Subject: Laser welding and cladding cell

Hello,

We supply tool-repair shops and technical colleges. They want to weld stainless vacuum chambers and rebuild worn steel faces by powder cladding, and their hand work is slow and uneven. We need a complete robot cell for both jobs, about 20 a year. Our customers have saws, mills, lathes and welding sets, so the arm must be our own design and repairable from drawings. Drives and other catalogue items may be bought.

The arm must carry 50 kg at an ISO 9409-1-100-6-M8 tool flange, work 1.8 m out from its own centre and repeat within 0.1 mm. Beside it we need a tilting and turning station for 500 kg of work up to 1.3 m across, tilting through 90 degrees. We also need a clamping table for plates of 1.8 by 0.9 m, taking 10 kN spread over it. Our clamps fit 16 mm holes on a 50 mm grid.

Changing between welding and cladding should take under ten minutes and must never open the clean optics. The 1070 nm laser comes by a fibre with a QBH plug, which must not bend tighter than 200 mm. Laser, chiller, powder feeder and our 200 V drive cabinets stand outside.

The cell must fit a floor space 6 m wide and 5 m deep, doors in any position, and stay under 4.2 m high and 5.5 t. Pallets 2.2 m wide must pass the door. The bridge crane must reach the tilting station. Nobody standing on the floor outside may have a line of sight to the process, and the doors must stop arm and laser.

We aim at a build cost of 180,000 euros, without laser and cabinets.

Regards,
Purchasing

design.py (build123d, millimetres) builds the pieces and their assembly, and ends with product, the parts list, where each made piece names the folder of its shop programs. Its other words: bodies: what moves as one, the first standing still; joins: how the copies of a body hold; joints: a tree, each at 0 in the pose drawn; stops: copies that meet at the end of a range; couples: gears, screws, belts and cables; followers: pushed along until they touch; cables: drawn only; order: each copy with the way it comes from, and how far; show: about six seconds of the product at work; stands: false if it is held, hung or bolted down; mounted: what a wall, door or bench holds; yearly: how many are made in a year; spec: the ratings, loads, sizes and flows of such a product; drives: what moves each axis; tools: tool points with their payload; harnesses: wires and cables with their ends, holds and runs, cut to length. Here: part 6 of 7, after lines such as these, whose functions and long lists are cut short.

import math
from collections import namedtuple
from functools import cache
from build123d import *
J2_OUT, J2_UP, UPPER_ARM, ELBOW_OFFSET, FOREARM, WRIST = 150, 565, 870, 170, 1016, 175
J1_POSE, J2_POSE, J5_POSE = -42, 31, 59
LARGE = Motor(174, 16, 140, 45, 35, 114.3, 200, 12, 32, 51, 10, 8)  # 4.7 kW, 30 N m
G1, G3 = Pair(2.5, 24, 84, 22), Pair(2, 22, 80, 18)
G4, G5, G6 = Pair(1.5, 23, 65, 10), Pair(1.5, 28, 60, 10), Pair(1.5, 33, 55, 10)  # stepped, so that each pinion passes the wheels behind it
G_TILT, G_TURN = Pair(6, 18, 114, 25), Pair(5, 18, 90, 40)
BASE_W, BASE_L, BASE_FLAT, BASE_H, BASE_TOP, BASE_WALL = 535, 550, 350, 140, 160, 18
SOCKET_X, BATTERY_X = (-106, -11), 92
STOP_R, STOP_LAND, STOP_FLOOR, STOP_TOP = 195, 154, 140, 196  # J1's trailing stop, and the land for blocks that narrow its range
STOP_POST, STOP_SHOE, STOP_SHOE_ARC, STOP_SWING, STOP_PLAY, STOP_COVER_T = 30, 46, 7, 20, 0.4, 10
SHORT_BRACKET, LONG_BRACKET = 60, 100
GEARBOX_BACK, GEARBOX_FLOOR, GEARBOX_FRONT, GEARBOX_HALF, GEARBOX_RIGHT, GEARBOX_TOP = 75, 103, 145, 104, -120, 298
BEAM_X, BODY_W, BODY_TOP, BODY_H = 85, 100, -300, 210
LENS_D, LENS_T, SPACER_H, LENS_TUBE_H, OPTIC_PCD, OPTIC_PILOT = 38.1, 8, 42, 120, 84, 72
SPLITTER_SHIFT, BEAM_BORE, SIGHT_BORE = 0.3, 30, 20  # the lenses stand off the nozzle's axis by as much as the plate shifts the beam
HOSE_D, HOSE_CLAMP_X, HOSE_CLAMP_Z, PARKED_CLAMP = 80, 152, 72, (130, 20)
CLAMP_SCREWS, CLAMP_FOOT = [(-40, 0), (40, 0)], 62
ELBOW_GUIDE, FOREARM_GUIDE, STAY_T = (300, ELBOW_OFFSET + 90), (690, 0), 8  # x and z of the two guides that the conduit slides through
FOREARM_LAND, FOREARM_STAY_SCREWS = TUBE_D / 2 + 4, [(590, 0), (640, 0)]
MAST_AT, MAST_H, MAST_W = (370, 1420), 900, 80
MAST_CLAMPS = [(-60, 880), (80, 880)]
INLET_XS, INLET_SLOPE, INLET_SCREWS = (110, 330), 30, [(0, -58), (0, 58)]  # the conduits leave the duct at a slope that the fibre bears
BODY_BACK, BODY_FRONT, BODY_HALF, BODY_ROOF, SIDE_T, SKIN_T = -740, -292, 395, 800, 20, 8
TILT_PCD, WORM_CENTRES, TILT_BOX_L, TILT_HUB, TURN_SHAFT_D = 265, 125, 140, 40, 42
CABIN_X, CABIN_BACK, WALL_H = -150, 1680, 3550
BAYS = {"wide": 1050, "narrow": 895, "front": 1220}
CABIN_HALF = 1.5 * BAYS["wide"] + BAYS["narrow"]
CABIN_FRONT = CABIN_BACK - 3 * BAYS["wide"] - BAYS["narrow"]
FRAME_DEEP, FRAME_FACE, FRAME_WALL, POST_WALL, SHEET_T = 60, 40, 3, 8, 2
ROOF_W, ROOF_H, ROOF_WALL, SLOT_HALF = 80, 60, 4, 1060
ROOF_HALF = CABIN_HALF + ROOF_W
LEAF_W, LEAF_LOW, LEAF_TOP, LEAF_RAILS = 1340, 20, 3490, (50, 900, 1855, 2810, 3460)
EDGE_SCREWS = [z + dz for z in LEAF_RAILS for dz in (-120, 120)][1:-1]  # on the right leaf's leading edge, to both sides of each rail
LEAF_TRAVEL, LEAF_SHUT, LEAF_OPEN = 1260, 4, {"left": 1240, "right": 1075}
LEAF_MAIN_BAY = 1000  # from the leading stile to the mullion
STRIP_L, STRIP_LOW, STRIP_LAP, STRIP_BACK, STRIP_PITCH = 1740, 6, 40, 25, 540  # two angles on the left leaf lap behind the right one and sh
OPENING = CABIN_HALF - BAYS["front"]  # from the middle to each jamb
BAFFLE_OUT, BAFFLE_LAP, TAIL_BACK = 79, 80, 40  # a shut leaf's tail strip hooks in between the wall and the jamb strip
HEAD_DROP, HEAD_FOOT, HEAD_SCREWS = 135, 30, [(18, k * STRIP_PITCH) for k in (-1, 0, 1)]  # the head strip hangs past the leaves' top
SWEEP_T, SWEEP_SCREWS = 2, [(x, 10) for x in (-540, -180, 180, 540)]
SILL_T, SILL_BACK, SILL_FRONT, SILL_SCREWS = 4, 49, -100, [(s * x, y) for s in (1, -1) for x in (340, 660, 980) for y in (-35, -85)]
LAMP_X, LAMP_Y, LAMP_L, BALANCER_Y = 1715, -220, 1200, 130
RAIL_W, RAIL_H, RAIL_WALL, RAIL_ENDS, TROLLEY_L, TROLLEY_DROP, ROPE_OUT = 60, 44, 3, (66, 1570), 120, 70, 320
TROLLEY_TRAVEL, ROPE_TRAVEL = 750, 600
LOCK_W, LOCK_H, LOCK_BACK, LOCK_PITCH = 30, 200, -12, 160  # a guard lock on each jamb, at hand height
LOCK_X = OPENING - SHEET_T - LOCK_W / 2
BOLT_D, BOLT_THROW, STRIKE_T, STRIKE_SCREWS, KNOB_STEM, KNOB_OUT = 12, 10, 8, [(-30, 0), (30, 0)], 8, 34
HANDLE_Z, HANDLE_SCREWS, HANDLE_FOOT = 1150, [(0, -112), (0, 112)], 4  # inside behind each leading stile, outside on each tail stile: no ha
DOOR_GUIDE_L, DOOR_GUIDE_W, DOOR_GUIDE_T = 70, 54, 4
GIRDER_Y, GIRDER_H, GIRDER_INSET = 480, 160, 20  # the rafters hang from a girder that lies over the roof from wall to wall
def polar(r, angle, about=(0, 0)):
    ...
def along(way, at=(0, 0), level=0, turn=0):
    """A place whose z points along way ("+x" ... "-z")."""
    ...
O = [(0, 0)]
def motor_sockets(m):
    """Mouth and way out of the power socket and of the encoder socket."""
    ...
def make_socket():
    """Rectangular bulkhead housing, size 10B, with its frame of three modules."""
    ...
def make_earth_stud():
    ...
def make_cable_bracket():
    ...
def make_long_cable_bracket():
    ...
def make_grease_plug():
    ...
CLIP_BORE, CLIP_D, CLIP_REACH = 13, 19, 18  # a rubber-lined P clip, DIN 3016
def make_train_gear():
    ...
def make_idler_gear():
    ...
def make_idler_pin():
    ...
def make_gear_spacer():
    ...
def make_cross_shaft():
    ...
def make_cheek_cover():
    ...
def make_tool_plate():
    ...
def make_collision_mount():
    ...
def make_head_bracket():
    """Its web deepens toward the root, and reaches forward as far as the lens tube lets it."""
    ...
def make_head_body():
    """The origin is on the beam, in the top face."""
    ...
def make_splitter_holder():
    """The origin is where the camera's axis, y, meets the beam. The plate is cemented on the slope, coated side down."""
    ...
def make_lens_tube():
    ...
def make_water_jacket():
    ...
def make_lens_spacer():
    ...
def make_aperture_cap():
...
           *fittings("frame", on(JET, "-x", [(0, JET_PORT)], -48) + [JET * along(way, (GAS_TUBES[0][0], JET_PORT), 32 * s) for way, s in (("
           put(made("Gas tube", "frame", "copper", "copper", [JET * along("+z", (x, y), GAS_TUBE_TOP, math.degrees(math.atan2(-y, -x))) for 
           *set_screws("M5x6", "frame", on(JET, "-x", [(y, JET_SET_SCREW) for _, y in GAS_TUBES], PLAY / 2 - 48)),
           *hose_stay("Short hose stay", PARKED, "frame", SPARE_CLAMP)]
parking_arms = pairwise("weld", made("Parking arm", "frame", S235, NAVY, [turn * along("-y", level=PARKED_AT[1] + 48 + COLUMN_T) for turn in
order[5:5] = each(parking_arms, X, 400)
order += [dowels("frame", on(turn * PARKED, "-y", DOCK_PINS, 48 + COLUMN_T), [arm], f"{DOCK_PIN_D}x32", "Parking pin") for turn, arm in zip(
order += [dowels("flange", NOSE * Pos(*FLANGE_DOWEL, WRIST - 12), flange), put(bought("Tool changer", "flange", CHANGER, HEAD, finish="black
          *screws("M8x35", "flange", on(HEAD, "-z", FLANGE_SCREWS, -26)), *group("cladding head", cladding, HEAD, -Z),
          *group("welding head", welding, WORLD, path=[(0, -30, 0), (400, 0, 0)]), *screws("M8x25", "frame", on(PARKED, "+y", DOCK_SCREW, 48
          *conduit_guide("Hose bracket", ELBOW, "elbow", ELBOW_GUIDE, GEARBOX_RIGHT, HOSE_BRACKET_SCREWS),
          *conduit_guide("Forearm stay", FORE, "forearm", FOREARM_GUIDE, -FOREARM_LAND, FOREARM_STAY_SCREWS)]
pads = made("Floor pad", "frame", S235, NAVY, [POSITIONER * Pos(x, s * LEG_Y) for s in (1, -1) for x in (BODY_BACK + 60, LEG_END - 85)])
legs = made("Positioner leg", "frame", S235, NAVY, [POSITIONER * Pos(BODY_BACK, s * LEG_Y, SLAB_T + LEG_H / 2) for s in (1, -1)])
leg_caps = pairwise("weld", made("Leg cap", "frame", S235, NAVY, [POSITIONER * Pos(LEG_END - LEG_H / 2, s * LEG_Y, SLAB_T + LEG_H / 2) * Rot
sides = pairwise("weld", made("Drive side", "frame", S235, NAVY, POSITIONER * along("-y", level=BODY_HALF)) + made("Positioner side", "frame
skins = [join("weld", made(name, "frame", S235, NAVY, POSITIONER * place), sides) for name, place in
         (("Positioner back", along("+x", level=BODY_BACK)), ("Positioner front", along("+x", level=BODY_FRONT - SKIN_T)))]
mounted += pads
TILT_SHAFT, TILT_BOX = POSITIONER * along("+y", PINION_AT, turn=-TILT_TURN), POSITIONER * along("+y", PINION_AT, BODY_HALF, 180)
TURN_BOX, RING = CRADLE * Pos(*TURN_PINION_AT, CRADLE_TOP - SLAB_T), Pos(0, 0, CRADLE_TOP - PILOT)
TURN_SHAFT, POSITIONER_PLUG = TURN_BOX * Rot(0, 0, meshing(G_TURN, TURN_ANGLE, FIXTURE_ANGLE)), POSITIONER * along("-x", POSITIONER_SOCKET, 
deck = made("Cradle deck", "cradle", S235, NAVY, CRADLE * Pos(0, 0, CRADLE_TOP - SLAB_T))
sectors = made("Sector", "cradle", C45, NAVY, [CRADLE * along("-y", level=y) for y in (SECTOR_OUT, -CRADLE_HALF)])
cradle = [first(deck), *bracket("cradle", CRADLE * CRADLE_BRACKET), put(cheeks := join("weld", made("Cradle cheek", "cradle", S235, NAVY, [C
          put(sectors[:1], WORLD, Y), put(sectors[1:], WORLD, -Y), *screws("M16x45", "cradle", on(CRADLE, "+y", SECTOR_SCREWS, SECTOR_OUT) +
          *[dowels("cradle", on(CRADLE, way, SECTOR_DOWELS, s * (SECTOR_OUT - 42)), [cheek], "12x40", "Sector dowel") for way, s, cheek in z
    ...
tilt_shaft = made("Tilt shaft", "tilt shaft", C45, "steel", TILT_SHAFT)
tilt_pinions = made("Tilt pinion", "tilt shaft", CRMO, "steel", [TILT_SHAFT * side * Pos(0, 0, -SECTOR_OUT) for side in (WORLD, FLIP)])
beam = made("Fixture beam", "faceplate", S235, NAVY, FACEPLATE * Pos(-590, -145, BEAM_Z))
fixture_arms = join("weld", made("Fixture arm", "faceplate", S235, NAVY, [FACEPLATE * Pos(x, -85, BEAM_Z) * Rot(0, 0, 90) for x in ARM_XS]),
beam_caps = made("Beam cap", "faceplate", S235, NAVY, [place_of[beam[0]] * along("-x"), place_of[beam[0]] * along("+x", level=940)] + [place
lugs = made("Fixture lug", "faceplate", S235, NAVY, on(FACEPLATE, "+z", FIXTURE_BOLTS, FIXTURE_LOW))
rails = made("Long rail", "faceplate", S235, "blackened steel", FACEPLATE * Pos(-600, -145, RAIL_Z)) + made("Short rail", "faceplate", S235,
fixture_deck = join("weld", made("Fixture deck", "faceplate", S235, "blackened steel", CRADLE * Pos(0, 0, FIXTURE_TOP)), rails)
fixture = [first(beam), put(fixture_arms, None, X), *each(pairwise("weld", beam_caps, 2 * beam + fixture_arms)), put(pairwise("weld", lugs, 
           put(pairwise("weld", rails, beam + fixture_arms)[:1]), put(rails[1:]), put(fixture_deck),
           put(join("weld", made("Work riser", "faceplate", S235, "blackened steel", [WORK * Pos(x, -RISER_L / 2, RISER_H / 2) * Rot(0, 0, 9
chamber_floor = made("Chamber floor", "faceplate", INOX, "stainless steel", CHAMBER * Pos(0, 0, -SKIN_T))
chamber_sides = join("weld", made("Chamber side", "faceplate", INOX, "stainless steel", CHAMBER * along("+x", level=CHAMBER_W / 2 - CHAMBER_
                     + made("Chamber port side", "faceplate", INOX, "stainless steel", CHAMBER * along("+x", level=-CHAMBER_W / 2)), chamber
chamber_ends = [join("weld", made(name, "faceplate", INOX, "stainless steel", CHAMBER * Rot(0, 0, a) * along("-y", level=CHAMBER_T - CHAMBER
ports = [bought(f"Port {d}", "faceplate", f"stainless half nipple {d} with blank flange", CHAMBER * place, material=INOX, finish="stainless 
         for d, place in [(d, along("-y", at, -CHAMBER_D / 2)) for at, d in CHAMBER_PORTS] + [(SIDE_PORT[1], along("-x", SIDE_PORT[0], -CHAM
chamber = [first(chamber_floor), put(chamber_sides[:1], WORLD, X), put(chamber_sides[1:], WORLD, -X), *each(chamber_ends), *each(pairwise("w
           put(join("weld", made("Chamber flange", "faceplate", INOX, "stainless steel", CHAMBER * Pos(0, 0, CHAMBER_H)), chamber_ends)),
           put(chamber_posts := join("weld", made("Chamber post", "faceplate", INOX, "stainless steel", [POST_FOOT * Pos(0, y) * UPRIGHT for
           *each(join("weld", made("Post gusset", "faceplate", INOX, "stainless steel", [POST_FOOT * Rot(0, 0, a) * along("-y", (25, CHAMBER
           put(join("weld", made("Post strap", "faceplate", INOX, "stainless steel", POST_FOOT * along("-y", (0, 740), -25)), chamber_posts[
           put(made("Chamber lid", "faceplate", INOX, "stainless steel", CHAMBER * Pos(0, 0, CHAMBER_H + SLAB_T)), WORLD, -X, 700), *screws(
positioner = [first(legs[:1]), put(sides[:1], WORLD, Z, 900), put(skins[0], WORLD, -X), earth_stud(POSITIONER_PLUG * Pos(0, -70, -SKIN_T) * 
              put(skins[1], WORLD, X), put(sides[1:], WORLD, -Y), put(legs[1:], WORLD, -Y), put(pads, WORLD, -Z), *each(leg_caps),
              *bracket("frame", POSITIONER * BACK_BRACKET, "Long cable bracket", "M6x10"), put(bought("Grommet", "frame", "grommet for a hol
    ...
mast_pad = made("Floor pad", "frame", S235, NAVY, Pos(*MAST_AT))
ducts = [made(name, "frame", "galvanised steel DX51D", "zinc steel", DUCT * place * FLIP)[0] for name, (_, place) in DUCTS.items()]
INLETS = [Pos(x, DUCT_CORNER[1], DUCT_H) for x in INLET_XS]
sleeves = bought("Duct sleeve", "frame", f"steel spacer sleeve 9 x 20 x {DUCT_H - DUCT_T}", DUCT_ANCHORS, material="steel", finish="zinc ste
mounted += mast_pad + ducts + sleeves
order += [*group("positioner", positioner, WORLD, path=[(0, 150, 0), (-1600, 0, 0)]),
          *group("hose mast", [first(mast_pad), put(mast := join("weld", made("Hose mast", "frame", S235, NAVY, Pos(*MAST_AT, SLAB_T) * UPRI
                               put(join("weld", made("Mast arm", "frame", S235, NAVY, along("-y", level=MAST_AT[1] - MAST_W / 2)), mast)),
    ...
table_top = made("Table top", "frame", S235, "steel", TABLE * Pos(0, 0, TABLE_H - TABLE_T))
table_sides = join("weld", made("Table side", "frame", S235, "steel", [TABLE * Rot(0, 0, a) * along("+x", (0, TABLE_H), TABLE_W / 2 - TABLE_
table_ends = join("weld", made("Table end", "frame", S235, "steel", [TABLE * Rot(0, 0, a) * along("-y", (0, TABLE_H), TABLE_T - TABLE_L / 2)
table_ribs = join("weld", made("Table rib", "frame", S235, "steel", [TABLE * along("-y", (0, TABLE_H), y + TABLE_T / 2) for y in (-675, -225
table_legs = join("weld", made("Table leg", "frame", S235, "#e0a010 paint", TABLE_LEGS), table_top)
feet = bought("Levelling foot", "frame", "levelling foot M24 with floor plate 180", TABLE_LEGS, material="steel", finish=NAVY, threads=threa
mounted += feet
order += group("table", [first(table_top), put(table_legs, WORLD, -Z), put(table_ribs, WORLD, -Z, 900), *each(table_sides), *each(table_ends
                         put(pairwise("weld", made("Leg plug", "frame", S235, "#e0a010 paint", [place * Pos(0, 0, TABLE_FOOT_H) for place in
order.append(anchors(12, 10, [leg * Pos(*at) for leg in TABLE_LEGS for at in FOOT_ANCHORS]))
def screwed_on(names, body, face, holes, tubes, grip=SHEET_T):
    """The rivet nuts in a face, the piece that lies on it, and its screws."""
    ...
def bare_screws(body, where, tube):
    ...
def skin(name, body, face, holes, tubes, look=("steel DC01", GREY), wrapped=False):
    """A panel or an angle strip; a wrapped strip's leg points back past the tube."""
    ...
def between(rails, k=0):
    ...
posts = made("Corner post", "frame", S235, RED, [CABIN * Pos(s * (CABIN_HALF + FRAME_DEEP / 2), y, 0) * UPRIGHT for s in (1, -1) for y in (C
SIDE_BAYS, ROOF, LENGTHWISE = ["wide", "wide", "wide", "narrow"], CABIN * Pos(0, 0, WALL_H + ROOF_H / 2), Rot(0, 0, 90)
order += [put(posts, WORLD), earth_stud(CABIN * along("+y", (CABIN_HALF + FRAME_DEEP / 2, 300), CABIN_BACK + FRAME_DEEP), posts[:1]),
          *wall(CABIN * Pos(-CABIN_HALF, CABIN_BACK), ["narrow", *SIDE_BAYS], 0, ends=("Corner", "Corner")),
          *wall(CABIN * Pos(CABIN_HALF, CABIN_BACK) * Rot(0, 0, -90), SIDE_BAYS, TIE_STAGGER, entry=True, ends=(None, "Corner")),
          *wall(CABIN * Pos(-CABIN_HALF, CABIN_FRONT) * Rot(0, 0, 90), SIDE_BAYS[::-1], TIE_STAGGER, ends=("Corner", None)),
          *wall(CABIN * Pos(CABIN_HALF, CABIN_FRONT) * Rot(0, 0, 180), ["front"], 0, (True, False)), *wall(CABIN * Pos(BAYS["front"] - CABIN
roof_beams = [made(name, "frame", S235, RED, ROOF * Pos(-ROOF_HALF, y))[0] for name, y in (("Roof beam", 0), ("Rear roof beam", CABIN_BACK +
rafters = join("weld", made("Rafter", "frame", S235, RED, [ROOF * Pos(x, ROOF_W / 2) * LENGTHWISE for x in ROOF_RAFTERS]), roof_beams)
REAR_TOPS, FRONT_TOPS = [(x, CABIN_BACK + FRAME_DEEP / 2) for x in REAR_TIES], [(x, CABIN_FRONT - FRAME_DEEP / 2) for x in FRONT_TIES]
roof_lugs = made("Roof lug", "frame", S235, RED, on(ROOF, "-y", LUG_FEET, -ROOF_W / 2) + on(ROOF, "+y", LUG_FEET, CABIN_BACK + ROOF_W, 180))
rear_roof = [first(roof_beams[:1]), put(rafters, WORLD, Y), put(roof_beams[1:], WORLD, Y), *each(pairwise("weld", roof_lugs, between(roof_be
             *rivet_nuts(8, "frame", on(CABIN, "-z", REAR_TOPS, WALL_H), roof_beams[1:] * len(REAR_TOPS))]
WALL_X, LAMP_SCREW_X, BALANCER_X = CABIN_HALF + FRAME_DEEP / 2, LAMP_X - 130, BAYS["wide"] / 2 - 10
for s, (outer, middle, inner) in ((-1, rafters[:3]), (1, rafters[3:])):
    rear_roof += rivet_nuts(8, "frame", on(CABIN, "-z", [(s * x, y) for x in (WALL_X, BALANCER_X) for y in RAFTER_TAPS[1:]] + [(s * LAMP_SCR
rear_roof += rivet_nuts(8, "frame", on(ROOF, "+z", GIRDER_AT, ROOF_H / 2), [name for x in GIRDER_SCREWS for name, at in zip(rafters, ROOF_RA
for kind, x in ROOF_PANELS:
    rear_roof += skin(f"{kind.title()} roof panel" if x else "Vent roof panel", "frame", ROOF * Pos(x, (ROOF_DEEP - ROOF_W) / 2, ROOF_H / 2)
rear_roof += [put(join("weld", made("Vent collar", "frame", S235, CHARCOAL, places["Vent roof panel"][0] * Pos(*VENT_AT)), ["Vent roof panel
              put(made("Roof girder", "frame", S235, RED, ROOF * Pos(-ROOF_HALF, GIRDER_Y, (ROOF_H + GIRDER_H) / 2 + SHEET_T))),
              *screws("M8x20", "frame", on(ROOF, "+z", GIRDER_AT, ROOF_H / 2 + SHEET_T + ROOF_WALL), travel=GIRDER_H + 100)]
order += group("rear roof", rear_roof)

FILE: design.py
for side, s in (("right", 1), ("left", -1)):
    ends = made("Wing end", "frame", S235, RED, [ROOF * Pos(s * SLOT_HALF, y) * Rot(0, 0, 90 - 90 * s) * hand for y, hand in zip((CABIN_FRONT + ROOF_W / 2, WING_BACK - ROOF_W / 2), (WORLD, FLIP)[::s])])
    beams = join("weld", made("Wing beam", "frame", S235, RED, [ROOF * Pos(s * (SLOT_HALF + x), CABIN_FRONT + ROOF_W) * LENGTHWISE for x in WING_BEAMS]), ends)
    strut = join("weld", made("Wing strut", "frame", S235, RED, ROOF * Pos(s * (SLOT_HALF + ROOF_W), -1420) * Rot(0, 0, 90 - 90 * s)), beams[:2])
    order += group(f"{side} roof", [first(ends[:1]), put(beams, WORLD, Y), put(ends[1:], WORLD, Y), put(strut),
                                    *rivet_nuts(8, "frame", on(CABIN, "-z", [(s * LAMP_SCREW_X, WING_TAPS[1])] + [(s * WALL_X, y) for y in WING_TAPS], WALL_H), beams[1:] + beams[2:]),
                                    *[step for k in (1, 3) for step in skin("Wing panel", "frame", ROOF * Pos(s * (SLOT_HALF + WING_W / 2), CABIN_FRONT + k * WING_L / 4, ROOF_H / 2), WING_PANEL_SCREWS, [beams[1 + s * i] for i in (-1, 1, 1, -1)])]])
roof_ties = [place for y in (WING_BACK + ROOF_WALL, CABIN_FRONT + ROOF_WALL) for place in on(ROOF, "+y", [(s * (SLOT_HALF + x), 0) for s in (1, -1) for x in WING_TIES], y)]
LAMPS = [CABIN * Pos(s * LAMP_X, LAMP_Y, WALL_H) for s in (1, -1)]
BALANCERS = [CABIN * Pos(s * BALANCER_X, BALANCER_Y, WALL_H) for s in (1, -1)]
SWITCHES = [CABIN * Pos(s * LOCK_X, CABIN_FRONT, LOCK_Z) for s in (1, -1)]
header = made("Door header", "frame", S235, RED, ROOF * Pos(-ROOF_HALF, CABIN_FRONT - ROOF_W / 2, (GIRDER_H - ROOF_H) / 2))
header_nuts = [*on(CABIN, "-z", FRONT_TOPS, WALL_H), *on(ROOF, "-y", [(s * (LEAF_SHUT + x), 12) for s in (1, -1) for x in TRACK_SCREWS], CABIN_FRONT - ROOF_W)]
order += [*group("header", [first(header), *rivet_nuts(8, "frame", header_nuts, header * len(header_nuts))]),
          *screws("M12x25", "frame", roof_ties), *nuts(12, "frame", [place * Pos(0, 0, -2 * ROOF_WALL) * FLIP for place in roof_ties]),
          *screws("M8x20", "frame", on(CABIN, "-z", [(s * WALL_X, y) for s in (1, -1) for y in RAFTER_TAPS[1:] + WING_TAPS] + REAR_TOPS + FRONT_TOPS, WALL_H - FRAME_WALL)),
          *[sidelong(each(bought("Lamp", "frame", "sealed LED batten 230 V 40 W, IP65", place, finish="white plastic", grams=1800), -Z), WORLD, (-s * LAMP_X, 0, 0))[0] for place, s in zip(LAMPS, (1, -1))],
          *screws("M8x20", "frame", on(CABIN, "-z", [(s * LAMP_SCREW_X, y) for s in (1, -1) for y in (BALANCER_Y, WING_TAPS[1])], WALL_H - 4))]
RAIL = "C rail 60 x 44 with a roller trolley for 50 kg, end stops and a ball catch at each"
for side, place in zip(("right", "left"), BALANCERS):
    body, rail = f"{side} trolley", place * Pos(0, -BALANCER_Y)
    order += [put(bought("Balancer rail", "frame", RAIL, rail, finish=RED, grams=6000)
                  + bought("Balancer trolley", body, RAIL, place, finish="zinc steel", grams=600, threads=threads(8, O, -TROLLEY_DROP, 20 - TROLLEY_DROP)), WORLD, -Z, 200),
              *screws("M8x20", "frame", on(rail, "-z", [(0, y) for y in RAFTER_TAPS[1:]], -RAIL_WALL)),
              put(bought("Balancer", body, "spring balancer 5 to 9 kg with M8 hanger", place, finish="light grey paint", grams=3500, threads=threads(8, O, -TROLLEY_DROP, 16 - TROLLEY_DROP, male=True)), WORLD, -Z, 200)]
DOOR_Y = CABIN_FRONT - ROOF_W - 30
TRACK = "sliding door track with roller carriage, end stops and a hydraulic soft stop at each end, 200 kg"
LOCK = "guard lock with RFID coding, bistable bolt, 2000 N, escape release by a pull knob, two channels, 24 V 6 W"
floor_screws = []
for side, s, inward, switch in zip(("right", "left"), (1, -1), ("-x", "+x"), SWITCHES):
    sill = CABIN * Pos(s * (LEAF_SHUT + TRACK_L / 2), DOOR_Y)
    guide, threshold = made("Door guide", "frame", S235, "zinc steel", sill * Pos(0, -DOOR_GUIDE_W / 2) * LENGTHWISE), made("Threshold", "frame", SHEET_ALU, "aluminium", sill)
    order += [put(threshold, WORLD, -Y), *sidelong([put(guide, travel=60), anchors(8, DOOR_GUIDE_T, on(place_of[guide[0]], "+z", [(DOOR_GUIDE_W / 2, y) for y in (-22, 22)], 0))], WORLD, (0, -400, 0))]
    floor_screws += bought("Floor screw", "frame", "pan-head screw M6 with concrete plug", on(sill, "+z", SILL_SCREWS, 0), finish="zinc steel", material="steel", threads=threads(6, O, SILL_T, 0, male=True))
    mounted += guide + threshold
    jamb, faces = [f"Jamb stile-{1 + (s < 0)}"], [CABIN * along(inward, (CABIN_FRONT - BAFFLE_OUT, z), s * OPENING) for z in JAMB_MIDDLES]
    order += [*rivet_nuts(5, "frame", on(faces[0], "+z", LOCK_SCREWS, 0), 2 * jamb), *[step for face in faces for step in skin("Jamb strip", "frame", face, strip_screws(JAMB_SCREW), 4 * jamb, wrapped=True)],
              put(bought("Door switch", "frame", LOCK, switch, finish="black plastic", grams=600) + bought("Lock bolt", f"{side} bolt", LOCK, switch, material="steel", finish="stainless steel")
                  + bought("Escape knob", f"{side} bolt", LOCK, switch, finish="red plastic", grams=15), faces[0]),
              *screws("M5x45", "frame", on(faces[0], "+z", LOCK_SCREWS, SHEET_T + LOCK_W))]
for s in (1, -1):
    order += skin("Head strip", "frame", CABIN * along("-z", (s * HEAD_STRIP_L / 2, CABIN_FRONT - BAFFLE_OUT), WALL_H, -90), HEAD_SCREWS, 3 * header)
for side, s, outward in (("right", 1, "+x"), ("left", -1, "-x")):
    body, leaf, track = f"{side} leaf", CABIN * Pos(s * (LEAF_OPEN[side] + LEAF_W / 2), DOOR_Y), CABIN * Pos(s * (LEAF_SHUT + TRACK_L / 2), DOOR_Y, WALL_H)
    stiles = (made("Leaf stile" if s > 0 else "Meeting stile", body, S235, RED, leaf * Pos(s * (FRAME_DEEP - LEAF_W) / 2, 0, LEAF_LOW) * UPRIGHT)
              + made("Tail stile", body, S235, RED, leaf * Pos(s * (LEAF_W - FRAME_DEEP) / 2, 0, LEAF_LOW) * UPRIGHT * (WORLD if s > 0 else FLIP)))
    leaf_rails = join("weld", [made(f"{kind} rail", body, S235, RED, leaf * Pos(-LEAF_INSIDE / 2, 0, z))[0] for kind, z in zip(("Kick", "Lock", "Leaf", "Leaf", "Leaf"), LEAF_RAILS)], stiles)
    steps, panels = [first(stiles[:1]), put(leaf_rails, WORLD, s * X), put(stiles[1:], WORLD, s * X)], []
    for k, (row, main, field) in enumerate(zip(("Kick", "Middle", "Middle", "Top"), ("Leaf kick panel", "Leaf sign panel", "Leaf panel", "Leaf top panel"), LEAF_FIELDS)):
        upright = leaf * Pos(s * (LEAF_MAIN_BAY - LEAF_END_BAY) / 2, 0, field[0] + FRAME_DEEP / 2) * UPRIGHT
        steps.append(put(join("weld", made(f"{row} mullion", body, S235, RED, upright), leaf_rails[k:k + 2]), WORLD, -Y))
        for name, (bay, middle) in zip((main, f"{row} end panel"), LEAF_BAYS.items()):
            look = (INOX, "stainless steel") if "sign" in name else ("steel DC01", GREY)
            panels += skin(name, body, leaf * along("-y", (s * middle, sum(field) / 2), -FRAME_FACE / 2), leaf_screws(field, bay), between(leaf_rails, k), look)
    strike = leaf * along("+y", (s * STRIKE_X, LOCK_Z), FRAME_FACE / 2)
    steps += panels + screwed_on(bought("Lock strike", body, "coded strike for a guard lock", strike, material="steel", finish="stainless steel"), body, strike, STRIKE_SCREWS, 2 * leaf_rails[1:2], STRIKE_T / 2)
    for stile, face in zip(stiles, (leaf * along(outward, (0, HANDLE_Z), s * (FRAME_DEEP - LEAF_W / 2)), leaf * along("-y", (s * (LEAF_W - FRAME_DEEP) / 2, HANDLE_Z), -FRAME_FACE / 2))):
        steps += screwed_on(bought("Door handle", body, "bow handle 180, screwed from the front", face, material="aluminium", finish="black paint"), body, face, HANDLE_SCREWS, 2 * [stile], HANDLE_FOOT)
    if side == "right":
        steps += bare_screws(body, on(leaf, "-x", [(0, z) for z in EDGE_SCREWS], -LEAF_W / 2), stiles[0])
    for z in STRIP_MIDDLES:
        steps += skin("Tail strip", body, leaf * along(outward, (TAIL_BACK, z), s * LEAF_W / 2, 180), strip_screws(TAIL_BACK), 4 * stiles[1:], wrapped=True)
    sweep_seal = bought("Door sweep", body, "black two-lip door sweep on a steel core", leaf * Pos(0, 0, LEAF_LOW), material="rubber EPDM", finish="black rubber")
    steps += screwed_on(sweep_seal, body, leaf * along("-z", level=LEAF_LOW, turn=180), SWEEP_SCREWS, 4 * leaf_rails[:1], SWEEP_T)
    order += [put(bought("Door track", "frame", TRACK, track, finish="zinc steel", grams=9000)
                  + bought("Door carriage", body, TRACK, leaf * Pos(0, 0, WALL_H), finish="zinc steel", grams=3000, threads=threads(8, [(x - LEAF_W / 2, 0) for x in HANGERS], LEAF_TOP - WALL_H, LEAF_TOP - WALL_H + 24)), WORLD, -Y),
              *screws("M8x25", "frame", on(track, "-y", [(x - TRACK_L / 2, 42) for x in TRACK_SCREWS], 24)),
              *group(body, steps, WORLD, path=[(s * 300, 0, 0), (0, -400, 0)]), *screws("M8x20", body, on(leaf, "-z", [(x - LEAF_W / 2, 0) for x in HANGERS], LEAF_TOP - FRAME_WALL))]
    if side == "left":
        order += [step for z in STRIP_MIDDLES for step in skin("Lap strip", body, leaf * along("+x", (STRIP_BACK, z), LEAF_W / 2, 180), strip_screws(STRIP_BACK), 4 * stiles[:1])]
BUTTON = CABIN * along("+y", (CABIN_HALF - BAYS["front"] / 2, WALL_H / 2), CABIN_FRONT, 180)
order += [*rivet_nuts(5, "frame", on(BUTTON, "+z", BUTTON_SCREWS, 0), 2 * ["Front rail-2"]),
          put(bought("Stop button", "frame", "emergency stop button in a box, two break contacts, 24 V 2 A", BUTTON, finish="red plastic", grams=350)), *screws("M5x16", "frame", on(BUTTON, "+z", BUTTON_SCREWS, 3), "ISO7380"),
          put(floor_screws, WORLD, Z, 150)]

mounted += floor_screws


# ======== Joints and gear trains
def hinge(name, carrier, body, place, span=None):
    return {"name": name, "type": "hinge", "on": carrier, "moves": body, "at": spot(place, 0, 0, 0), "axis": heading(place, Z), **({"range": span} if span else {})}


# J3 is counted against the upper arm here; the controller counts it against the horizon and narrows it by J2's angle
joints = [hinge("J1", "frame", "turret", BASE * Pos(0, 0, BASE_TOP), [-180 - J1_POSE, 180 - J1_POSE]), hinge("J2", "turret", "upper arm", ARM * along("+y"), [-90 - J2_POSE, 135 - J2_POSE]),
          hinge("J3", "upper arm", "elbow", ELBOW * along("+y"), [-250, 190]), hinge("J4", "elbow", "forearm", J4_FACE, [-360, 360]),
          hinge("J5", "forearm", "wrist", LEFT_AXLE, [-125 - J5_POSE, 125 - J5_POSE]), hinge("J6", "wrist", "flange", NOSE * Pos(0, 0, WRIST), [-360, 360]),
          hinge("tilt", "frame", "cradle", CRADLE * along("+y"), [0, 90]), hinge("turn", "cradle", "faceplate", CRADLE * RING, [-180, 180])]
joints += [hinge(body, carrier, body, place) for body, carrier, place in (
    ("J1 input", "turret", J1_FACE), ("J3 input", "elbow", J3_PLACE), ("J4 input", "elbow", J4_FACE),
    ("J5 input", "forearm", RIGHT_AXLE), ("J5 idler", "forearm", places["Idler gear"][0]), ("J5 cross shaft", "forearm", RIGHT_CROSS), ("J5 shaft", "forearm", J4_FACE),
    ("J6 input", "wrist", NOSE), ("J6 axle", "forearm", LEFT_AXLE), ("J6 idler", "forearm", places["Idler gear"][1]), ("J6 cross shaft", "forearm", LEFT_CROSS), ("J6 shaft", "forearm", J4_FACE),
    *[(f"{joint} rotor", "turret" if joint in ("J1", "J2") else "elbow", place) for joint, (_, place) in motor_place.items()],
    ("tilt shaft", "frame", TILT_SHAFT), ("turn pinion", "cradle", TURN_SHAFT))]
joints += [{"name": f"{side} door", "type": "slide", "on": "frame", "moves": f"{side} leaf", "at": spot(places["Door carriage"][k], 0, 0, -30), "axis": [s, 0, 0], "range": [LEAF_SHUT - LEAF_OPEN[side], LEAF_SHUT + LEAF_TRAVEL - LEAF_OPEN[side]]}
           for k, (side, s) in enumerate((("right", 1), ("left", -1)))]
stops = [{"joint": joint["name"], "at": end, "between": [f"Door carriage-{k}", f"Door track-{k}"]} for k, joint in enumerate(joints[-2:], 1) for end in joint["range"]]
for k, (side, door) in enumerate(zip(("right", "left"), joints[-2:]), 1):
    joints.append({"name": f"{side} lock", "type": "slide", "on": "frame", "moves": f"{side} bolt", "at": spot(SWITCHES[k - 1], 0, LOCK_NOSE, 0), "axis": [0, -1, 0], "range": [0, BOLT_THROW], "after": {door["name"]: door["range"][0]}})
    stops += [{"joint": f"{side} lock", "at": end, "between": [f"Lock bolt-{k}", f"Door switch-{k}"]} for end in (0, BOLT_THROW)]
joints.append(hinge("J1 stop", "frame", "trailing stop", BASE * Pos(0, 0, STOP_FLOOR), [-STOP_SWING, STOP_SWING]))
stops += [{"joint": "J1 stop", "at": end, "between": ["Trailing stop-1", "Base-1"]} for end in joints[-1]["range"]]
followers = [{"joint": "J1 stop", "between": ["Trailing stop-1", "J1 stop dog-1"], "pushed": True}]


def couple(follows, drive, ratio, follower, driver, **more):
    return {"follows": follows, "drive": drive, "ratio": ratio, "between": [follower, driver], **more}


def step_up(pair):
    return -pair.wheel / pair.pinion


# The wrist is differential: the J5 train also turns with J4, and the J6 train with J4 and J5. Each couple names its main driver only
couples = [couple("J2 rotor" if joint == "J2" else f"{joint} input", joint, ratio, reducer_parts[joint][2], reducer_parts[joint][joint not in ("J1", "J3")], unit=True)
           for joint, ratio in (("J1", -34.86), ("J2", 129), ("J3", 36.75), ("J4", -36.57), ("J5", -41), ("J6", 31))]
couples += [couple("J1 rotor", "J1 input", step_up(G1), "J1 pinion-1", "J1 centre gear-1"), couple("J3 rotor", "J3 input", step_up(G3), "J3 pinion-1", "J3 centre gear-1"),
            couple("J4 rotor", "J4 input", step_up(G4), "J4 pinion-1", "J4 gear-1"),
            couple("J5 idler", "J5 input", -1, "Idler gear-1", "Train gear-1"), couple("J5 cross shaft", "J5 idler", -1, "Train gear-2", "Idler gear-1"),
            couple("J5 shaft", "J5 cross shaft", 1, "Mitre gear 32 bore 25-1", "Mitre gear 32 bore 15-1"), couple("J5 rotor", "J5 shaft", step_up(G5), "J5 pinion-1", "J5 gear-1"),
            couple("J6 axle", "J6 input", -1, "Mitre gear 20 bore 15-3", "Mitre gear 20 bore 15-4"), couple("J6 idler", "J6 axle", -1, "Idler gear-2", "Train gear-3"),
            couple("J6 cross shaft", "J6 idler", -1, "Train gear-4", "Idler gear-2"), couple("J6 shaft", "J6 cross shaft", -1, "Mitre gear 20 bore 15-1", "Mitre gear 20 bore 15-2"),
            couple("J6 rotor", "J6 shaft", step_up(G6), "J6 pinion-1", "J6 gear-1"),
            couple("tilt shaft", "tilt", step_up(G_TILT), "Tilt pinion-1", "Sector-2"), couple("turn pinion", "turn", step_up(G_TURN), "Turn pinion-1", "Slewing gear ring-1")]

# Speeds are top speeds, reached at less than rated torque: the motors then turn 3560, 3760, 3900, 4310, 3660 and 3060 rpm.
drives = [{"joint": joint, "by": motor_parts[joint][:2], "rated": rated, "peak": peak, "speed": speed, "brake": True, **({"with": also} if also else {})} for joint, rated, peak, speed, also in (
    ("J1", 1960, 4900, 175, None), ("J2", 3090, 7000, 175, None), ("J3", 1176, 2900, 175, None), ("J4", 265, 660, 250, None), ("J5", 245, 610, 250, "J4"), ("J6", 165, 490, 355, "J5"))]
drives += [{"joint": "tilt", "by": ["Tilt gearmotor-1", "Tilt output-1"], "rated": 4560, "peak": 7000, "speed": 20, "brake": True},
           {"joint": "turn", "by": ["Turn gearmotor-1", "Turn output-1"], "rated": 1600, "peak": 2500, "speed": 50, "brake": True}]


# ======== Wiring. Controller, laser, chiller and powder feeder stand in cabinets of their own and are left out.
# Rail                      Source                     Load                                 Cable
# 200 V, 13 A and 18 A      six-axis amplifier         J1 and J2 motors                     4 x 2.5 and 4 x 4, turret harness
# 200 V, 9 A (27 A peak)    six-axis amplifier         J3 motor                             4 x 1.5, arm harness
# 200 V, 4.5 A (14 A peak)  six-axis amplifier         J4, J5 and J6 motors                 4 x 0.75, arm harness
# 200 V, 9 A and 4.5 A      two-axis amplifier         tilt and turn motors                 4 x 1.5 and 4 x 0.75, positioner harness
# 24 V, 1 A an axis         brake outputs              eight spring-applied brakes          2 x 0.5 beside each motor's wires
# 5 V, 0.2 A an axis        axis card                  eight serial encoders                two screened twisted pairs each, supply and data
# 6 V, under 1 mA           cells, backup board        the arm's encoders, while it is off  one wire each; the cabinet's cells keep the positioner's
# 24 V, 0.6 A               emergency stop board       stop button and guard locks          two channels each drop contactors and laser; a bolt is drawn only at standstill
# 24 V, 0.2 A               process cabinet            each head's camera                   in the conduit, with fibre, water, gas and powder
# 24 V, 0.02 A              tool-crash input           each head's collision mount          4 x 0.25 in the conduit; an open contact stops arm and laser
# 230 V, 0.2 A              lighting breaker           each lamp                            3 x 0.75
def end(frame, copy, by, at, out, leaves=None, **more):
    return {**({"on": copy} if copy else {}), "by": by, "at": spot(frame, *at), "out": heading(frame, out), **({"exit": heading(frame, leaves)} if leaves else {}), **more}


def hold(frame, at, way, **by):
    return {**by, "at": spot(frame, *at), "along": heading(frame, way)}


def tie(copy, bundle):
    high = LONG_BRACKET if copy.startswith("Long") else SHORT_BRACKET
    return hold(place_of[copy], (-bundle / 2, 0, high - 20), Y, tie=copy)


def led(frame, *points):
    return [spot(frame, *at) for at in points]


MOTOR_WIRES = {"J1": (2.5, 13), "J2": (4, 18), "J3": (1.5, 9), "J4": (0.75, 4.5), "J5": (0.75, 4.5), "J6": (0.75, 4.5), "tilt": (1.5, 9), "turn": (0.75, 4.5)}  # mm2, amps at rated torque


def axis_cables(axes):
    """Two thin screened pairs for each encoder, on the upper six of its axis's twelve pins in the socket."""
    pairs = lambda axis: ([("+5V", 1, "red", 0.2), ("GND", 2, "black", 0.2)], [(f"{axis}_DATA_P", 4, "green", 0.02), (f"{axis}_DATA_N", 5, "yellow", 0.02)])
    return [{"kind": "2x0.14 screened robot cable, PTFE twisted pair", "d": 2.4, "from": "socket", "to": f"{axis}_encoder", "cores": [[net, str(12 * k + 6 + i), str(i), colour, amps] for net, i, colour, amps in pair]}
            for k, axis in enumerate(axes) for pair in pairs(axis)]


def motor_wires(axes):
    """Fine-stranded PTFE wires, which slide on each other in a slack, greased braid and so spread a joint's twist along their run."""
    found = []
    for k, axis in enumerate(axes):
        mm2, amps = MOTOR_WIRES[axis]
        cores = [(f"{axis}_U", mm2, "red", amps), (f"{axis}_V", mm2, "white", amps), (f"{axis}_W", mm2, "black", amps), ("PE", mm2, "green-yellow", 0), (f"{axis}_BRAKE", 0.5, "brown", 1), (f"{axis}_BRAKE_0V", 0.5, "blue", 1)]
        found += [[net, f"socket.{12 * k + i}", f"{axis}_power.{i}", f"{size} mm2 {colour} PTFE flex 600 V", load] for i, (net, size, colour, load) in enumerate(cores, 1)]
        found += [[net, f"socket.{12 * k + 6 + i}", f"{axis}_encoder.{i}", f"0.14 mm2 {colour} PTFE flex", load] for net, i, colour, load in ((f"{axis}_BAT", 3, "brown", 0.001), ("SCREEN", 6, "grey", 0))]
    return found


def braided(*runs):
    return [{"via": run, "cover": "braid"} for run in runs]


def backup_wires(axes):
    return [wire for k, axis in enumerate(axes) for wire in ([f"{axis}_BAT", f"backup.{2 * k + 1}", f"socket.{12 * k + 9}", "AWG24 brown", 0.001], ["GND", f"backup.{2 * k + 2}", f"socket.{12 * k + 8}", "AWG24 black", 0.001])]


def motor_plugs(joint, frame, *leaves):
    """Angled plugs; the cables leave them along these ways in frame."""
    m, place = motor_place[joint]
    return {f"{joint}_{plug}": {**end(place, copy, by, at, out, keyed="by the length of its branch"), "exit": heading(frame, way)}
            for plug, copy, by, (at, out), way in zip(("power", "encoder"), motor_parts[joint][2:], ("M23 6" if m == LARGE else "M17 6", "M12 8"), motor_sockets(m), leaves)}


def socket_end(copy, plate, axes, amps=10, mm2=2.5):
    return end(place_of[copy], plate, f"heavy-duty {12 * len(axes)}", (0, 0, -8), -Z, drawn=copy, amps=amps, mm2=mm2, keyed="coding pins")


def earth_end(copy, out):
    return end(place_of[copy], copy, "ring M6", (0, 0, 5), out, row=heading(place_of[copy], Z))


def bond(name, after, socket, terminal, stud, out, length):
    """From the earth terminal on a socket's frame to the stud beside it."""
    return {"name": name, "after": after, "ends": {"terminal": end(place_of[socket], socket, "ferrule", (*terminal, -8), -Z), "earth": earth_end(stud, out)},
            "runs": [["terminal", length, "earth"]], "wires": [["PE", "terminal.1", "earth.1", "4 mm2 green-yellow flex 600 V"]]}


TURRET_AXES, ARM_AXES, TABLE_AXES = ("J1", "J2"), ("J3", "J4", "J5", "J6"), ("tilt", "turn")
harnesses = [
    {"name": "Turret", "after": "@connector plate", "cables": axis_cables(TURRET_AXES), "wires": motor_wires(TURRET_AXES) + backup_wires(TURRET_AXES),
     "ends": {"socket": socket_end("Main socket-1", "Connector plate-1", TURRET_AXES, 40, 6), "backup": {"board": "Backup board-1", "ref": "J2"},
              **motor_plugs("J1", TURRET, -Z, (1, 0.47, 0)), **motor_plugs("J2", TURRET, -X, (-1, 0, -1))},
     "holds": {"base": tie("Long cable bracket-2", 13), "deck": tie("Cable bracket-2", 13)},
     "runs": braided(
              ["socket", 115, "base", 595, *led(BASE, (35, 60, 48), (0, 14, 130), (-10, 10, 320)), *led(TURRET, (14, -62, 385)), "deck"],
              ["socket", 265, *led(BASE, (40, 215, 104), (-70, 215, 85)), "backup"],
              ["deck", 250, *led(TURRET, (0, -215, 364), (-55, -205, 385)), "J1_power"], ["deck", 335, *led(TURRET, (26, -205, 410), (15, -160, 490), (-12, -115, 520)), "J1_encoder"],
              ["deck", 195, *led(TURRET, (40, -200, 400)), "J2_power"], ["deck", 225, *led(TURRET, (60, -212, 395)), "J2_encoder"])},

    {"name": "Arm", "after": "@connector plate", "cables": axis_cables(ARM_AXES), "wires": motor_wires(ARM_AXES) + backup_wires(ARM_AXES),
     "ends": {"socket": socket_end("Socket-1", "Connector plate-1", ARM_AXES), "backup": {"board": "Backup board-1", "ref": "J3"}, **motor_plugs("J3", ELBOW, -X, -X),
              **motor_plugs("J4", ELBOW, (0, -1, -1), -Z), **motor_plugs("J5", ELBOW, (0, -1, -1.5), (0, -1, -3)), **motor_plugs("J6", ELBOW, (0, -1, -1.5), (0, -1, -3))},
     "holds": {"base": tie("Long cable bracket-1", 14), "deck": tie("Cable bracket-1", 14), "guide": tie("Cable bracket-3", 14),
               "arm": hold(ARM_CLIP, (-CLIP_REACH, 0, CLIP_D / 2), Y, by="Harness clip-1"), "elbow": tie("Long cable bracket-3", 14)},
     "runs": braided(
              ["socket", 115, "base", 620, *led(BASE, (6, 50, 45), (10, -10, 130), (10, -10, 320)), *led(TURRET, (-20, 70, 385)), "deck",
               195, *led(TURRET, (-48, 225, 372), (-44, 264, 410)), "guide",
               455, *led(TURRET, (90, 272, 555), (150, 240, 565)), *led(ARM, (-6, 185, 70)), "arm",
               1000, *led(ARM, (0, 165, 450), (0, 185, 780), (0, 182, 845), (0, 120, UPPER_ARM), (0, 0, UPPER_ARM)), "elbow"],
              ["socket", 170, *led(BASE, (-40, 222, 70), (-85, 218, 60)), "backup"],
              ["elbow", 315, *led(ELBOW, (-88, -130, 36), (-50, -185, 0), (10, -192, -50)), "J3_power"], ["elbow", 300, *led(ELBOW, (-88, -135, 40), (-40, -195, 25)), "J3_encoder"],
              ["elbow", 310, *led(ELBOW, (-100, -62, 62), (-118, 8, 115), (-100, 12, 190)), "J4_power"], ["elbow", 290, *led(ELBOW, (-96, -58, 62), (-114, 0, 106), (-102, 40, 132)), "J4_encoder"],
              ["elbow", 255, *led(ELBOW, (-104, -84, 62), (-128, -70, 125), (-105, -48, 170)), "J5_power"], ["elbow", 230, *led(ELBOW, (-96, -88, 62), (-103, -86, 135)), "J5_encoder"],
              ["elbow", 140, *led(ELBOW, (-90, -62, 58)), "J6_power"], ["elbow", 130, *led(ELBOW, (-95, -78, 60)), "J6_encoder"])},
    {"name": "Battery", "after": "Backup board-1",
     "ends": {"cells": end(PANEL, "Battery box-1", "lead", (BATTERY_X, 30, 0), -Z), "backup": {"board": "Backup board-1", "ref": "J1"}},
     "runs": [["cells", 105, *led(PANEL, (BATTERY_X - 10, 20, -40)), "backup"]], "wires": [["CELLS", "cells.1", "backup.1", "AWG22 red", 0.01], ["GND", "cells.2", "backup.2", "AWG22 black", 0.01]]},
    {"name": "Positioner", "after": "Pivot pin-2", "cables": axis_cables(TABLE_AXES), "wires": motor_wires(TABLE_AXES),
     "ends": {"socket": socket_end("Socket-2", "Positioner back-1", TABLE_AXES),
              "tilt_power": end(TILT_BOX, "Tilt gearmotor-1", "M17 6", (WORM_CENTRES + 73, -220, 90), X), "tilt_encoder": end(TILT_BOX, "Tilt gearmotor-1", "M12 8", (WORM_CENTRES + 73, -265, 90), X),
              "turn_power": end(TURN_BOX, "Turn gearmotor-1", "M17 6", (0, -53, -180), -Y), "turn_encoder": end(TURN_BOX, "Turn gearmotor-1", "M12 8", (0, -53, -222), -Y)},
     "holds": {"back": tie("Long cable bracket-4", 7), "cradle": tie("Cable bracket-4", 7)},
     "runs": braided(
              ["socket", 765, *led(POSITIONER, (-660, -240, 290), (-655, 30, 660)), "back", 735, *led(POSITIONER, (-595, -120, 765), (-370, -175, 755), (-90, -235, 738)), "cradle"],
              ["cradle", 370, "turn_power"], ["cradle", 405, "turn_encoder"],
              *[["socket", length, *led(POSITIONER, (-660, -200, 220), (-660, 220, z - 20), (BODY_BACK, 300, z), (-820, 390, z), (-740, 485, z)), plug] for plug, length, z in (("tilt_power", 1095, 377), ("tilt_encoder", 1105, 366))])},
    bond("Base earth", "Backup board-1", "Main socket-1", (27, 10), "Earth stud-1", -Y, 85),
    bond("Positioner earth", "Pivot pin-2", "Socket-2", (27, -10), "Earth stud-2", X, 85),
]

# ---- Process lines. They come out of the conduit at each head's clamp. The two thin water tubes of each fibre's plug lie in its sleeve
BODY_LOW, FIBRE_END = BODY_TOP - BODY_H, (BEAM_X, -SPLITTER_SHIFT, BODY_TOP + LENS_TUBE_H + 114)


def head_lines(name, frame, body, mouth, k, lengths, more, *others):
    """Each line is (name, kind, diameter, cover, its end, points on its way)."""
    fitting = lambda i: end(place_of[f"Fitting-{i}"], f"Fitting-{i}", "fitting", (0, 0, 19), Z)
    lines = [("fibre", "fibre", 8, "yellow sleeve", end(frame, f"Fibre socket-{k + 1}", "lead", FIBRE_END, Z), []),
             ("camera", "4x0.25 screened cable", 5, None, end(place_of[f"Pool camera-{k + 1}"], f"Pool camera-{k + 1}", "M12 4", (0, -50, 45), -Y), [(130, 65, -150)])]
    for i, (line, points) in enumerate([("water_in", [(190, -6, -200)]), ("water_out", [(172, 20, -160)]), ("gas", [(165, -22, -300), (185, -8, -500)]), *more], 7 * k + 1):
        lines.append((line, "PU hose 6x4", 6, "white sleeve", fitting(i), points))
    lines += others
    ends = {line[0]: line[4] for line in lines}
    ends.update({f"{line[0]}_feed": end(mouth, None, "open", (*polar(26, 180 - 360 * i / len(lines)), 0), -Z, body=body) for i, line in enumerate(lines)})
    return {"name": name, "ends": ends, "cables": [{"kind": kind, "d": d, "from": f"{line}_feed", "to": line} for line, kind, d, *_ in lines],
            "runs": [{"via": [f"{line}_feed", length, *led(frame, *points), line], **({"cover": cover} if cover else {})} for (line, _, _, cover, _, points), length in zip(lines, lengths)]}


def mount_end(k, by, angle, z):
    return end(place_of[f"Collision mount-{k}"], f"Collision mount-{k}", by, (*polar(56, angle), z), (*polar(1, angle), 0))


harnesses += [head_lines("Cladding head", HEAD, "flange", CLAMP * Pos(0, 0, 30), 0, (180, 445, 410, 350, 730, 800, 795, 860, 850, 510),
                         [("powder_left", [(152, 45, -330), (135, 80, -520), (90, 88, -600)]), ("powder_right", [(135, -68, -330), (100, -85, -520), (88, -88, -600)]),
                          ("nozzle_in", [(170, 55, -330), (160, 85, -540), (100, 88, -645)]), ("nozzle_out", [(160, -60, -330), (140, -85, -540), (98, -88, -645)])],
                         ("collision", "4x0.25 cable", 5, "yellow sleeve", mount_end(1, "M8 4", 80, -80), [(170, 40, -70), (145, 80, -125), (90, 116, -140), (30, 142, -90)])),
              head_lines("Welding head", PARKED, "frame", SPARE_CLAMP * Pos(0, -9, 80) * Rot(17, 0, 0), 1, (170, 450, 420, 360, 735, 855, 800, 785, 470, 270),
                         [("air", [(110, -75, -330), (10, -70, -480), (-35, -15, -585)]), ("shield_left", [(152, 45, -330), (120, 85, -520), (55, 92, -585)]), ("shield_right", [(140, -68, -330), (85, -90, -520), (52, -92, -585)])],
                         ("sensor_air", "PU hose 8x6", 8, "yellow sleeve", mount_end(2, "fitting", 80, -80), [(125, 70, -100), (90, 125, -120), (30, 142, -90)]),
                         ("collision", "4x0.25 cable", 5, None, mount_end(2, "M8 4", 50, -90), [(110, 85, -70)]))]


# ---- Cabin: lamps, stop circuit and earth
def clip(d, place, tube):
    """A clip on the face at place, as a hold; the cable runs along its x."""
    name = join("glue", bought(f"Cable clip {d:.0f}", "frame", f"self-adhesive nylon clip for a cable of {d}", place, material="PA66", finish="black plastic"), [tube])
    order.append(put(name, travel=40))
    return hold(place, (0, 0, 2 + d / 2), X, by=name[0])


LAMP_FEED_Y, LAMP_BEAM_X = CABIN_FRONT + ROOF_W, SLOT_HALF + WING_BEAMS[1] + ROOF_W / 2
for k, s in ((1, 1), (2, -1)):
    holds = {f"beam_{i}": clip(6.5, CABIN * along("-+"[s > 0] + "x", (y, WALL_H + 20), s * LAMP_BEAM_X), f"Wing beam-{3 * k - 1}") for i, y in enumerate((-1100, -1500, -1900), 1)}
    holds["front"] = clip(6.5, CABIN * along("+y", (s * 1300, WALL_H + 20), LAMP_FEED_Y), f"Wing end-{2 * k - 1}")
    harnesses.append({"name": f"Lamp {k}", "ends": {"lamp": end(LAMPS[k - 1], f"Lamp-{k}", "lead", (0, -LAMP_L / 2 + 60, -4), Z), "feed": end(CABIN, None, "open", (s * (SLOT_HALF - 80), LAMP_FEED_Y + 10, WALL_H + 200), -Z)}, "holds": holds,
                      "runs": [["lamp", 390, *led(CABIN, (s * 1690, -820, WALL_H + 40)), "beam_1", 405, "beam_2", 405, "beam_3", 625, *led(CABIN, (s * 1630, -2070, WALL_H - 8), (s * 1500, LAMP_FEED_Y + 44, WALL_H - 8)), "front",
                                560, *led(CABIN, (s * (SLOT_HALF + 85), LAMP_FEED_Y + 8, WALL_H - 20), (s * (SLOT_HALF - 20), LAMP_FEED_Y + 8, WALL_H - 20)), "feed"]],
                      "cables": [{"kind": "3x0.75 cable", "d": 6.5, "from": "feed", "to": "lamp", "cores": [["L", "1", "1", "brown", 0.2], ["N", "2", "2", "blue", 0.2], ["PE", "3", "3", "green-yellow", 0]]}]})
HEADER, JAMB_X = CABIN * Pos(0, CABIN_FRONT, WALL_H), OPENING + FRAME_FACE / 2


def stop_line(name, device, nets, x, way, run, holds):
    """From a device to a clip on the header at x, and on that way up to the site's tray."""
    holds = {**holds, "header": clip(5, HEADER * along("+y", (x, 30)), header[0])}
    return {"name": name, "ends": {"device": device, "feed": end(HEADER, None, "open", (x + 130 * way, 4, 200), -Z)}, "holds": holds, "runs": [["device", *run, "header", 245, "feed"]],
            "cables": [{"kind": f"{len(nets)}x0.25 cable", "d": 5, "from": "feed", "to": "device", "cores": [[net, str(i), str(i), colour, 0.1] for i, (net, colour) in enumerate(zip(nets, ("brown", "white", "blue", "black", "grey")), 1)]}]}


harnesses.append(stop_line("Stop button", end(BUTTON, "Stop button-1", "M12 4", (0, -100, 30), Y), ("STOP_A", "STOP_A_BACK", "STOP_B", "STOP_B_BACK"), 880, -1,
                           [365, "rail", 375, "jamb_1", 455, "jamb_2", 455, "jamb_3", 455, "jamb_4", 560, *led(HEADER, (1200, 12, -70), (1030, 10, -25))],
                           {"rail": clip(5, HEADER * along("+y", (1550, -WALL_H / 2)), "Front rail-2"),
                            **{f"jamb_{i}": clip(5, HEADER * along("+y", (JAMB_X, 450 * i - 2050), turn=90), "Jamb stile-1") for i in range(1, 5)}}))
for k, s, inward, place in zip((1, 2), (1, -1), ("-x", "+x"), SWITCHES):
    holds = {f"jamb_{i}": clip(5, CABIN * along(inward, (CABIN_FRONT - 30, 780 + 480 * i), s * (OPENING - SHEET_T), 90), f"Jamb strip-{2 * k - (i < 3)}") for i in range(1, 6)}
    holds.update({f"lintel_{i}": clip(5, HEADER * along("-z", (s * x, -25)), header[0]) for i, x in enumerate((1000, 600), 1)})
    harnesses.append(stop_line(f"Door switch {k}", end(place, f"Door switch-{k}", "M12 5", (0, -55, LOCK_H / 2), Z), ("+24V", "LOCKED_A", "0V", "LOCKED_B", "UNLOCK"), s * 300, -s,
                               [235, "jamb_1", 482, "jamb_2", 482, "jamb_3", 482, "jamb_4", 482, "jamb_5", 550, *led(HEADER, (s * 1200, -25, -60)), "lintel_1", 405, "lintel_2", 325, *led(HEADER, (s * 450, 10, -14))], holds))
# The frames are bonded to each other by toothed washers under their bolts, which are not drawn
harnesses.append({"name": "Cabin earth", "ends": {"earth": earth_end("Earth stud-3", Y), "feed": end(place_of["Earth stud-3"], None, "open", (0, 290, 150), -Z)},
                  "runs": [["earth", 360, "feed"]], "wires": [["PE", "feed.1", "earth.1", "6 mm2 green-yellow"]]})


# ---- The two conduits hang from the balancers. The working one is clamped at the mast and the head, and slides through two guides on the arm:
# the wrist draws on the loop behind the elbow, and the loop's weight and its balancer take it back.
# The parked one is run back on its trolley before the arm fetches its head or works on the table's rear half.
# They are drawn as one hose each, from their inlets on the floor duct, without the lines in them
def through(body, frame, *points):
    return [[body, spot(frame, *at), heading(frame, Vector(way).normalized())] for at, way in points]

def from_floor(k):
    x, y, z = MAST_CLAMPS[k][0], MAST_AT[1] - MAST_W / 2 + CLAMP_FOOT, MAST_CLAMPS[k][1]
    return through("frame", INLETS[k] * Rot(0, INLET_SLOPE - 90, 0), ((0, 0, 70), Z)) + through("frame", WORLD, ((x - 20, y - 170, 430), (0, 0.6, 1)), ((x, y, z), Z))


SPARE_X, SPARE_Y, _ = SPARE_CLAMP.position
SLING_EYE, GUIDES = 82, (guide_place(ELBOW, ELBOW_GUIDE, GEARBOX_RIGHT), guide_place(FORE, FOREARM_GUIDE, -FOREARM_LAND))
HOOKS = [BALANCERS[0] * Pos(0, 0, -650), BALANCERS[1] * Pos(0, 0, -ROPE_OUT) * Rot(-23, 3, 0) * Pos(0, 0, -260)]
HANGERS_ON_HOSE = [Pos(x, BALANCER_Y, z) * Rot(0, lean, 0) * Rot(0, 0, 90) for x, z, lean in ((110, 2510, 35), (585, 2465, 152))] + [Pos(-695, -130, 2665) * Rot(53, 0, 0)]
for k, (side, balancer, hook) in enumerate(zip(("right", "left"), BALANCERS, HOOKS), 1):
    trolley = f"{side} trolley"
    order.append(put(bought("Snap hook", f"hook {k}", "snap hook with swivel, 140 long", hook, material="steel", finish="zinc steel"), WORLD, -Z))
    joints.append({"name": trolley, "type": "slide", "on": "frame", "moves": trolley, "at": spot(balancer, 0, 0, -RAIL_H / 2), "axis": [0, 1, 0], "range": [0, TROLLEY_TRAVEL]})
    stops += [{"joint": trolley, "at": at, "between": [f"Balancer trolley-{k}", f"Balancer rail-{k}"]} for at in (0, TROLLEY_TRAVEL)]
joints += [{"name": "hook 1", "type": "cord", "on": "right trolley", "moves": "hook 1", "at": spot(BALANCERS[0], 0, 0, -ROPE_OUT), "axis": [0, 0, -1], "range": [0, ROPE_TRAVEL], "holds_by": "load"},
           {**hinge("hook 2", "left trolley", "hook 2", HOOKS[1]), "slack": True}]
for k, (hanger, hook) in enumerate(zip(HANGERS_ON_HOSE, ("hook 1", "hook 1", "hook 2")), 1):
    order.append(put(bought("Conduit hanger", f"hanger {k}", "swivel conduit hanger, size 70", hanger, finish="black plastic"), WORLD, -Z, 200))
    joints.append({**hinge(f"hanger {k}", hook, f"hanger {k}", Pos(*spot(hanger, 0, SLING_EYE, 0)) * along("+x")), "slack": True})
COIL_AT, COIL_R, COIL_PITCH, COIL_TOP = (-22, 146), 23, 30, 235  # coiled air hose from a breakout in the conduit to the collision mount, drawn without its fittings
coil = [((*polar(COIL_R, 90 * k, COIL_AT), COIL_TOP - COIL_PITCH * k / 4), (*polar(2 * math.pi * COIL_R, 90 * k + 90), -COIL_PITCH)) for k in range(43)]
BREAKOUT = FORE * along("+x", (-156, 55), 850) * Rot(-33, 0, 0) * Rot(0, 0, 180)


def sling(k):
    """A rubber strap on the hanger, and a wire from it to the right hook's swivel."""
    eye, swivel = Vector(spot(HANGERS_ON_HOSE[k - 1], 0, SLING_EYE, 0)), Vector(spot(HOOKS[0], 0, 0, -20))
    way = (swivel - eye).normalized()
    low, knot, high = (through(body, WORLD, (tuple(at), tuple(way))) for body, at in ((f"hanger {k}", eye), ("hook 1", eye + 140 * way), ("hook 1", swivel)))
    return [{"d": 16, "finish": "black rubber", "through": low + knot}, {"d": 2, "finish": "steel", "through": knot + high}]


def protector(body, place):
    """A ring that rides on the conduit."""
    return {"d": HOSE_D + 16, "finish": "black plastic", "through": through(body, place, ((0, 0, -12), Z), ((0, 0, 12), Z))}


cables = [
    {"d": HOSE_D, "finish": "black plastic", "through": [
        *from_floor(0), *through("frame", WORLD, ((-80, 900, 2000), (-0.2, -1, 0.5)), ((-400, 380, 1860), (-1, -0.8, 0)), ((-680, 90, 2280), (-0.25, -0.35, 1))), *through("hanger 3", HANGERS_ON_HOSE[2], ((0, 0, 0), Z)),
        *through("elbow", GUIDES[0], ((0, 0, -150), Z), ((0, 0, 0), Z)), *through("forearm", GUIDES[1], ((0, 0, 0), Z)), *through("forearm", BREAKOUT, ((0, 0, 0), Z)),
        *through("wrist", HEAD, ((75, -80, 290), (1, 0.9, -0.6))), *through("flange", CLAMP, ((0, 0, 26), -Z))]},
    {"d": HOSE_D, "finish": "black plastic", "through": [
        *from_floor(1), *through("hook 1", WORLD, ((20, 560, 2000), (0, -1, 0.9))), *through("hanger 1", HANGERS_ON_HOSE[0], ((0, 0, 0), Z)), *through("hook 1", WORLD, ((350, BALANCER_Y, 2625), X)),
        *through("hanger 2", HANGERS_ON_HOSE[1], ((0, 0, 0), Z)), *through("hanger 2", WORLD, *[((SPARE_X, SPARE_Y, z), -Z) for z in (2230, 1860)]), *through("frame", SPARE_CLAMP, ((0, 0, 26), -Z))]},
    {"d": 9, "finish": "black plastic", "through": [*through("forearm", BREAKOUT, ((0, -HOSE_D / 2, 0), (-1, -1, 0))), *through("forearm", FORE, ((880, 60, 100), (0.8, 1, -0.3))),
                                                    *through("wrist", HEAD, *coil), *through("flange", HEAD, ((-20, 53, -100), (0.35, -1, 0)))]},
    *[{"d": 4, "finish": "steel", "through": through(f"{side} trolley", balancer, ((0, 0, -ROPE_OUT), heading(hook, -Z))) + through(f"hook {k}", hook, ((0, 0, -3), -Z))}
      for k, side, balancer, hook in zip((1, 2), ("right", "left"), BALANCERS, HOOKS)],
    *sling(1), *sling(2),
    {"d": 4, "finish": "steel", "through": through("hook 2", HOOKS[1], ((0, 0, -134), -Z)) + through("hanger 3", HANGERS_ON_HOSE[2], ((0, SLING_EYE, 0), -Y))},
    *[protector("hanger 2", Pos(SPARE_X, SPARE_Y, 1860 + 90 * k)) for k in range(5)], protector("forearm", BREAKOUT),
]


if __name__ == "__main__":
    column_side_shape = make_column_side()
    column_face_shape = make_column_face()
    foot_gusset_shape = make_foot_gusset()
    top_gusset_shape = make_top_gusset()
    long_cable_bracket_shape = make_long_cable_bracket()
    earth_stud_shape = make_earth_stud()
    socket_shape = make_socket()
    cable_bracket_shape = make_cable_bracket()
    grease_plug_shape = make_grease_plug()
    cross_shaft_shape = make_cross_shaft()
    gear_spacer_shape = make_gear_spacer()
    train_gear_shape = make_train_gear()
    idler_pin_shape = make_idler_pin()
    idler_gear_shape = make_idler_gear()
    cheek_cover_shape = make_cheek_cover()
    head_body_shape = make_head_body()
    lens_tube_shape = make_lens_tube()
    water_jacket_shape = make_water_jacket()
    lens_spacer_shape = make_lens_spacer()
    aperture_cap_shape = make_aperture_cap()
    fibre_socket_shape = make_fibre_socket()
    glass_drawer_shape = make_glass_drawer()
    drawer_gasket_shape = make_drawer_gasket()
    splitter_holder_shape = make_splitter_holder()
    pool_camera_shape = make_pool_camera()
    nozzle_holder_shape = make_nozzle_holder()
    fitting_shape = make_fitting()
    tool_plate_shape = make_tool_plate()
    collision_mount_shape = make_collision_mount()
    head_bracket_shape = make_head_bracket()
    conduit_clamp_shape = make_conduit_clamp()
    conduit_guide_shape = make_conduit_guide()
    gas_tube_shape = make_gas_tube()
    parking_arm_shape = make_parking_arm()
    floor_pad_shape = make_floor_pad()
    positioner_leg_shape = make_positioner_leg()
    leg_cap_shape = make_leg_cap()
    sector_shape = make_sector()
    cradle_cheek_shape = make_cradle_cheek()
    pivot_outer_ring_shape = make_pivot_outer_ring()
    pivot_inner_ring_shape = make_pivot_inner_ring()
    pivot_spacer_shape = make_pivot_spacer()
    tilt_pinion_shape = make_tilt_pinion()
    fixture_arm_shape = make_fixture_arm()
    beam_cap_shape = make_beam_cap()
    fixture_lug_shape = make_fixture_lug()
    short_rail_shape = make_short_rail()
    work_riser_shape = make_work_riser()
    chamber_post_shape = make_chamber_post()
    post_gusset_shape = make_post_gusset()
    pivot_pin_shape = make_pivot_pin()
    grease_nipple_shape = make_grease_nipple()
    conduit_inlet_shape = make_conduit_inlet()
    table_side_shape = make_table_side()
    table_end_shape = make_table_end()
    table_rib_shape = make_table_rib()
    table_leg_shape = make_table_leg()
    levelling_foot_shape = make_levelling_foot()
    leg_plug_shape = make_leg_plug()
    corner_post_shape = make_corner_post()
    wall_stile_shape = make_wall_stile()
    seam_strip_shape = make_seam_strip()
    corner_strip_shape = make_corner_strip()
    narrow_rail_shape = make_narrow_rail()
    narrow_middle_rail_shape = make_narrow_middle_rail()
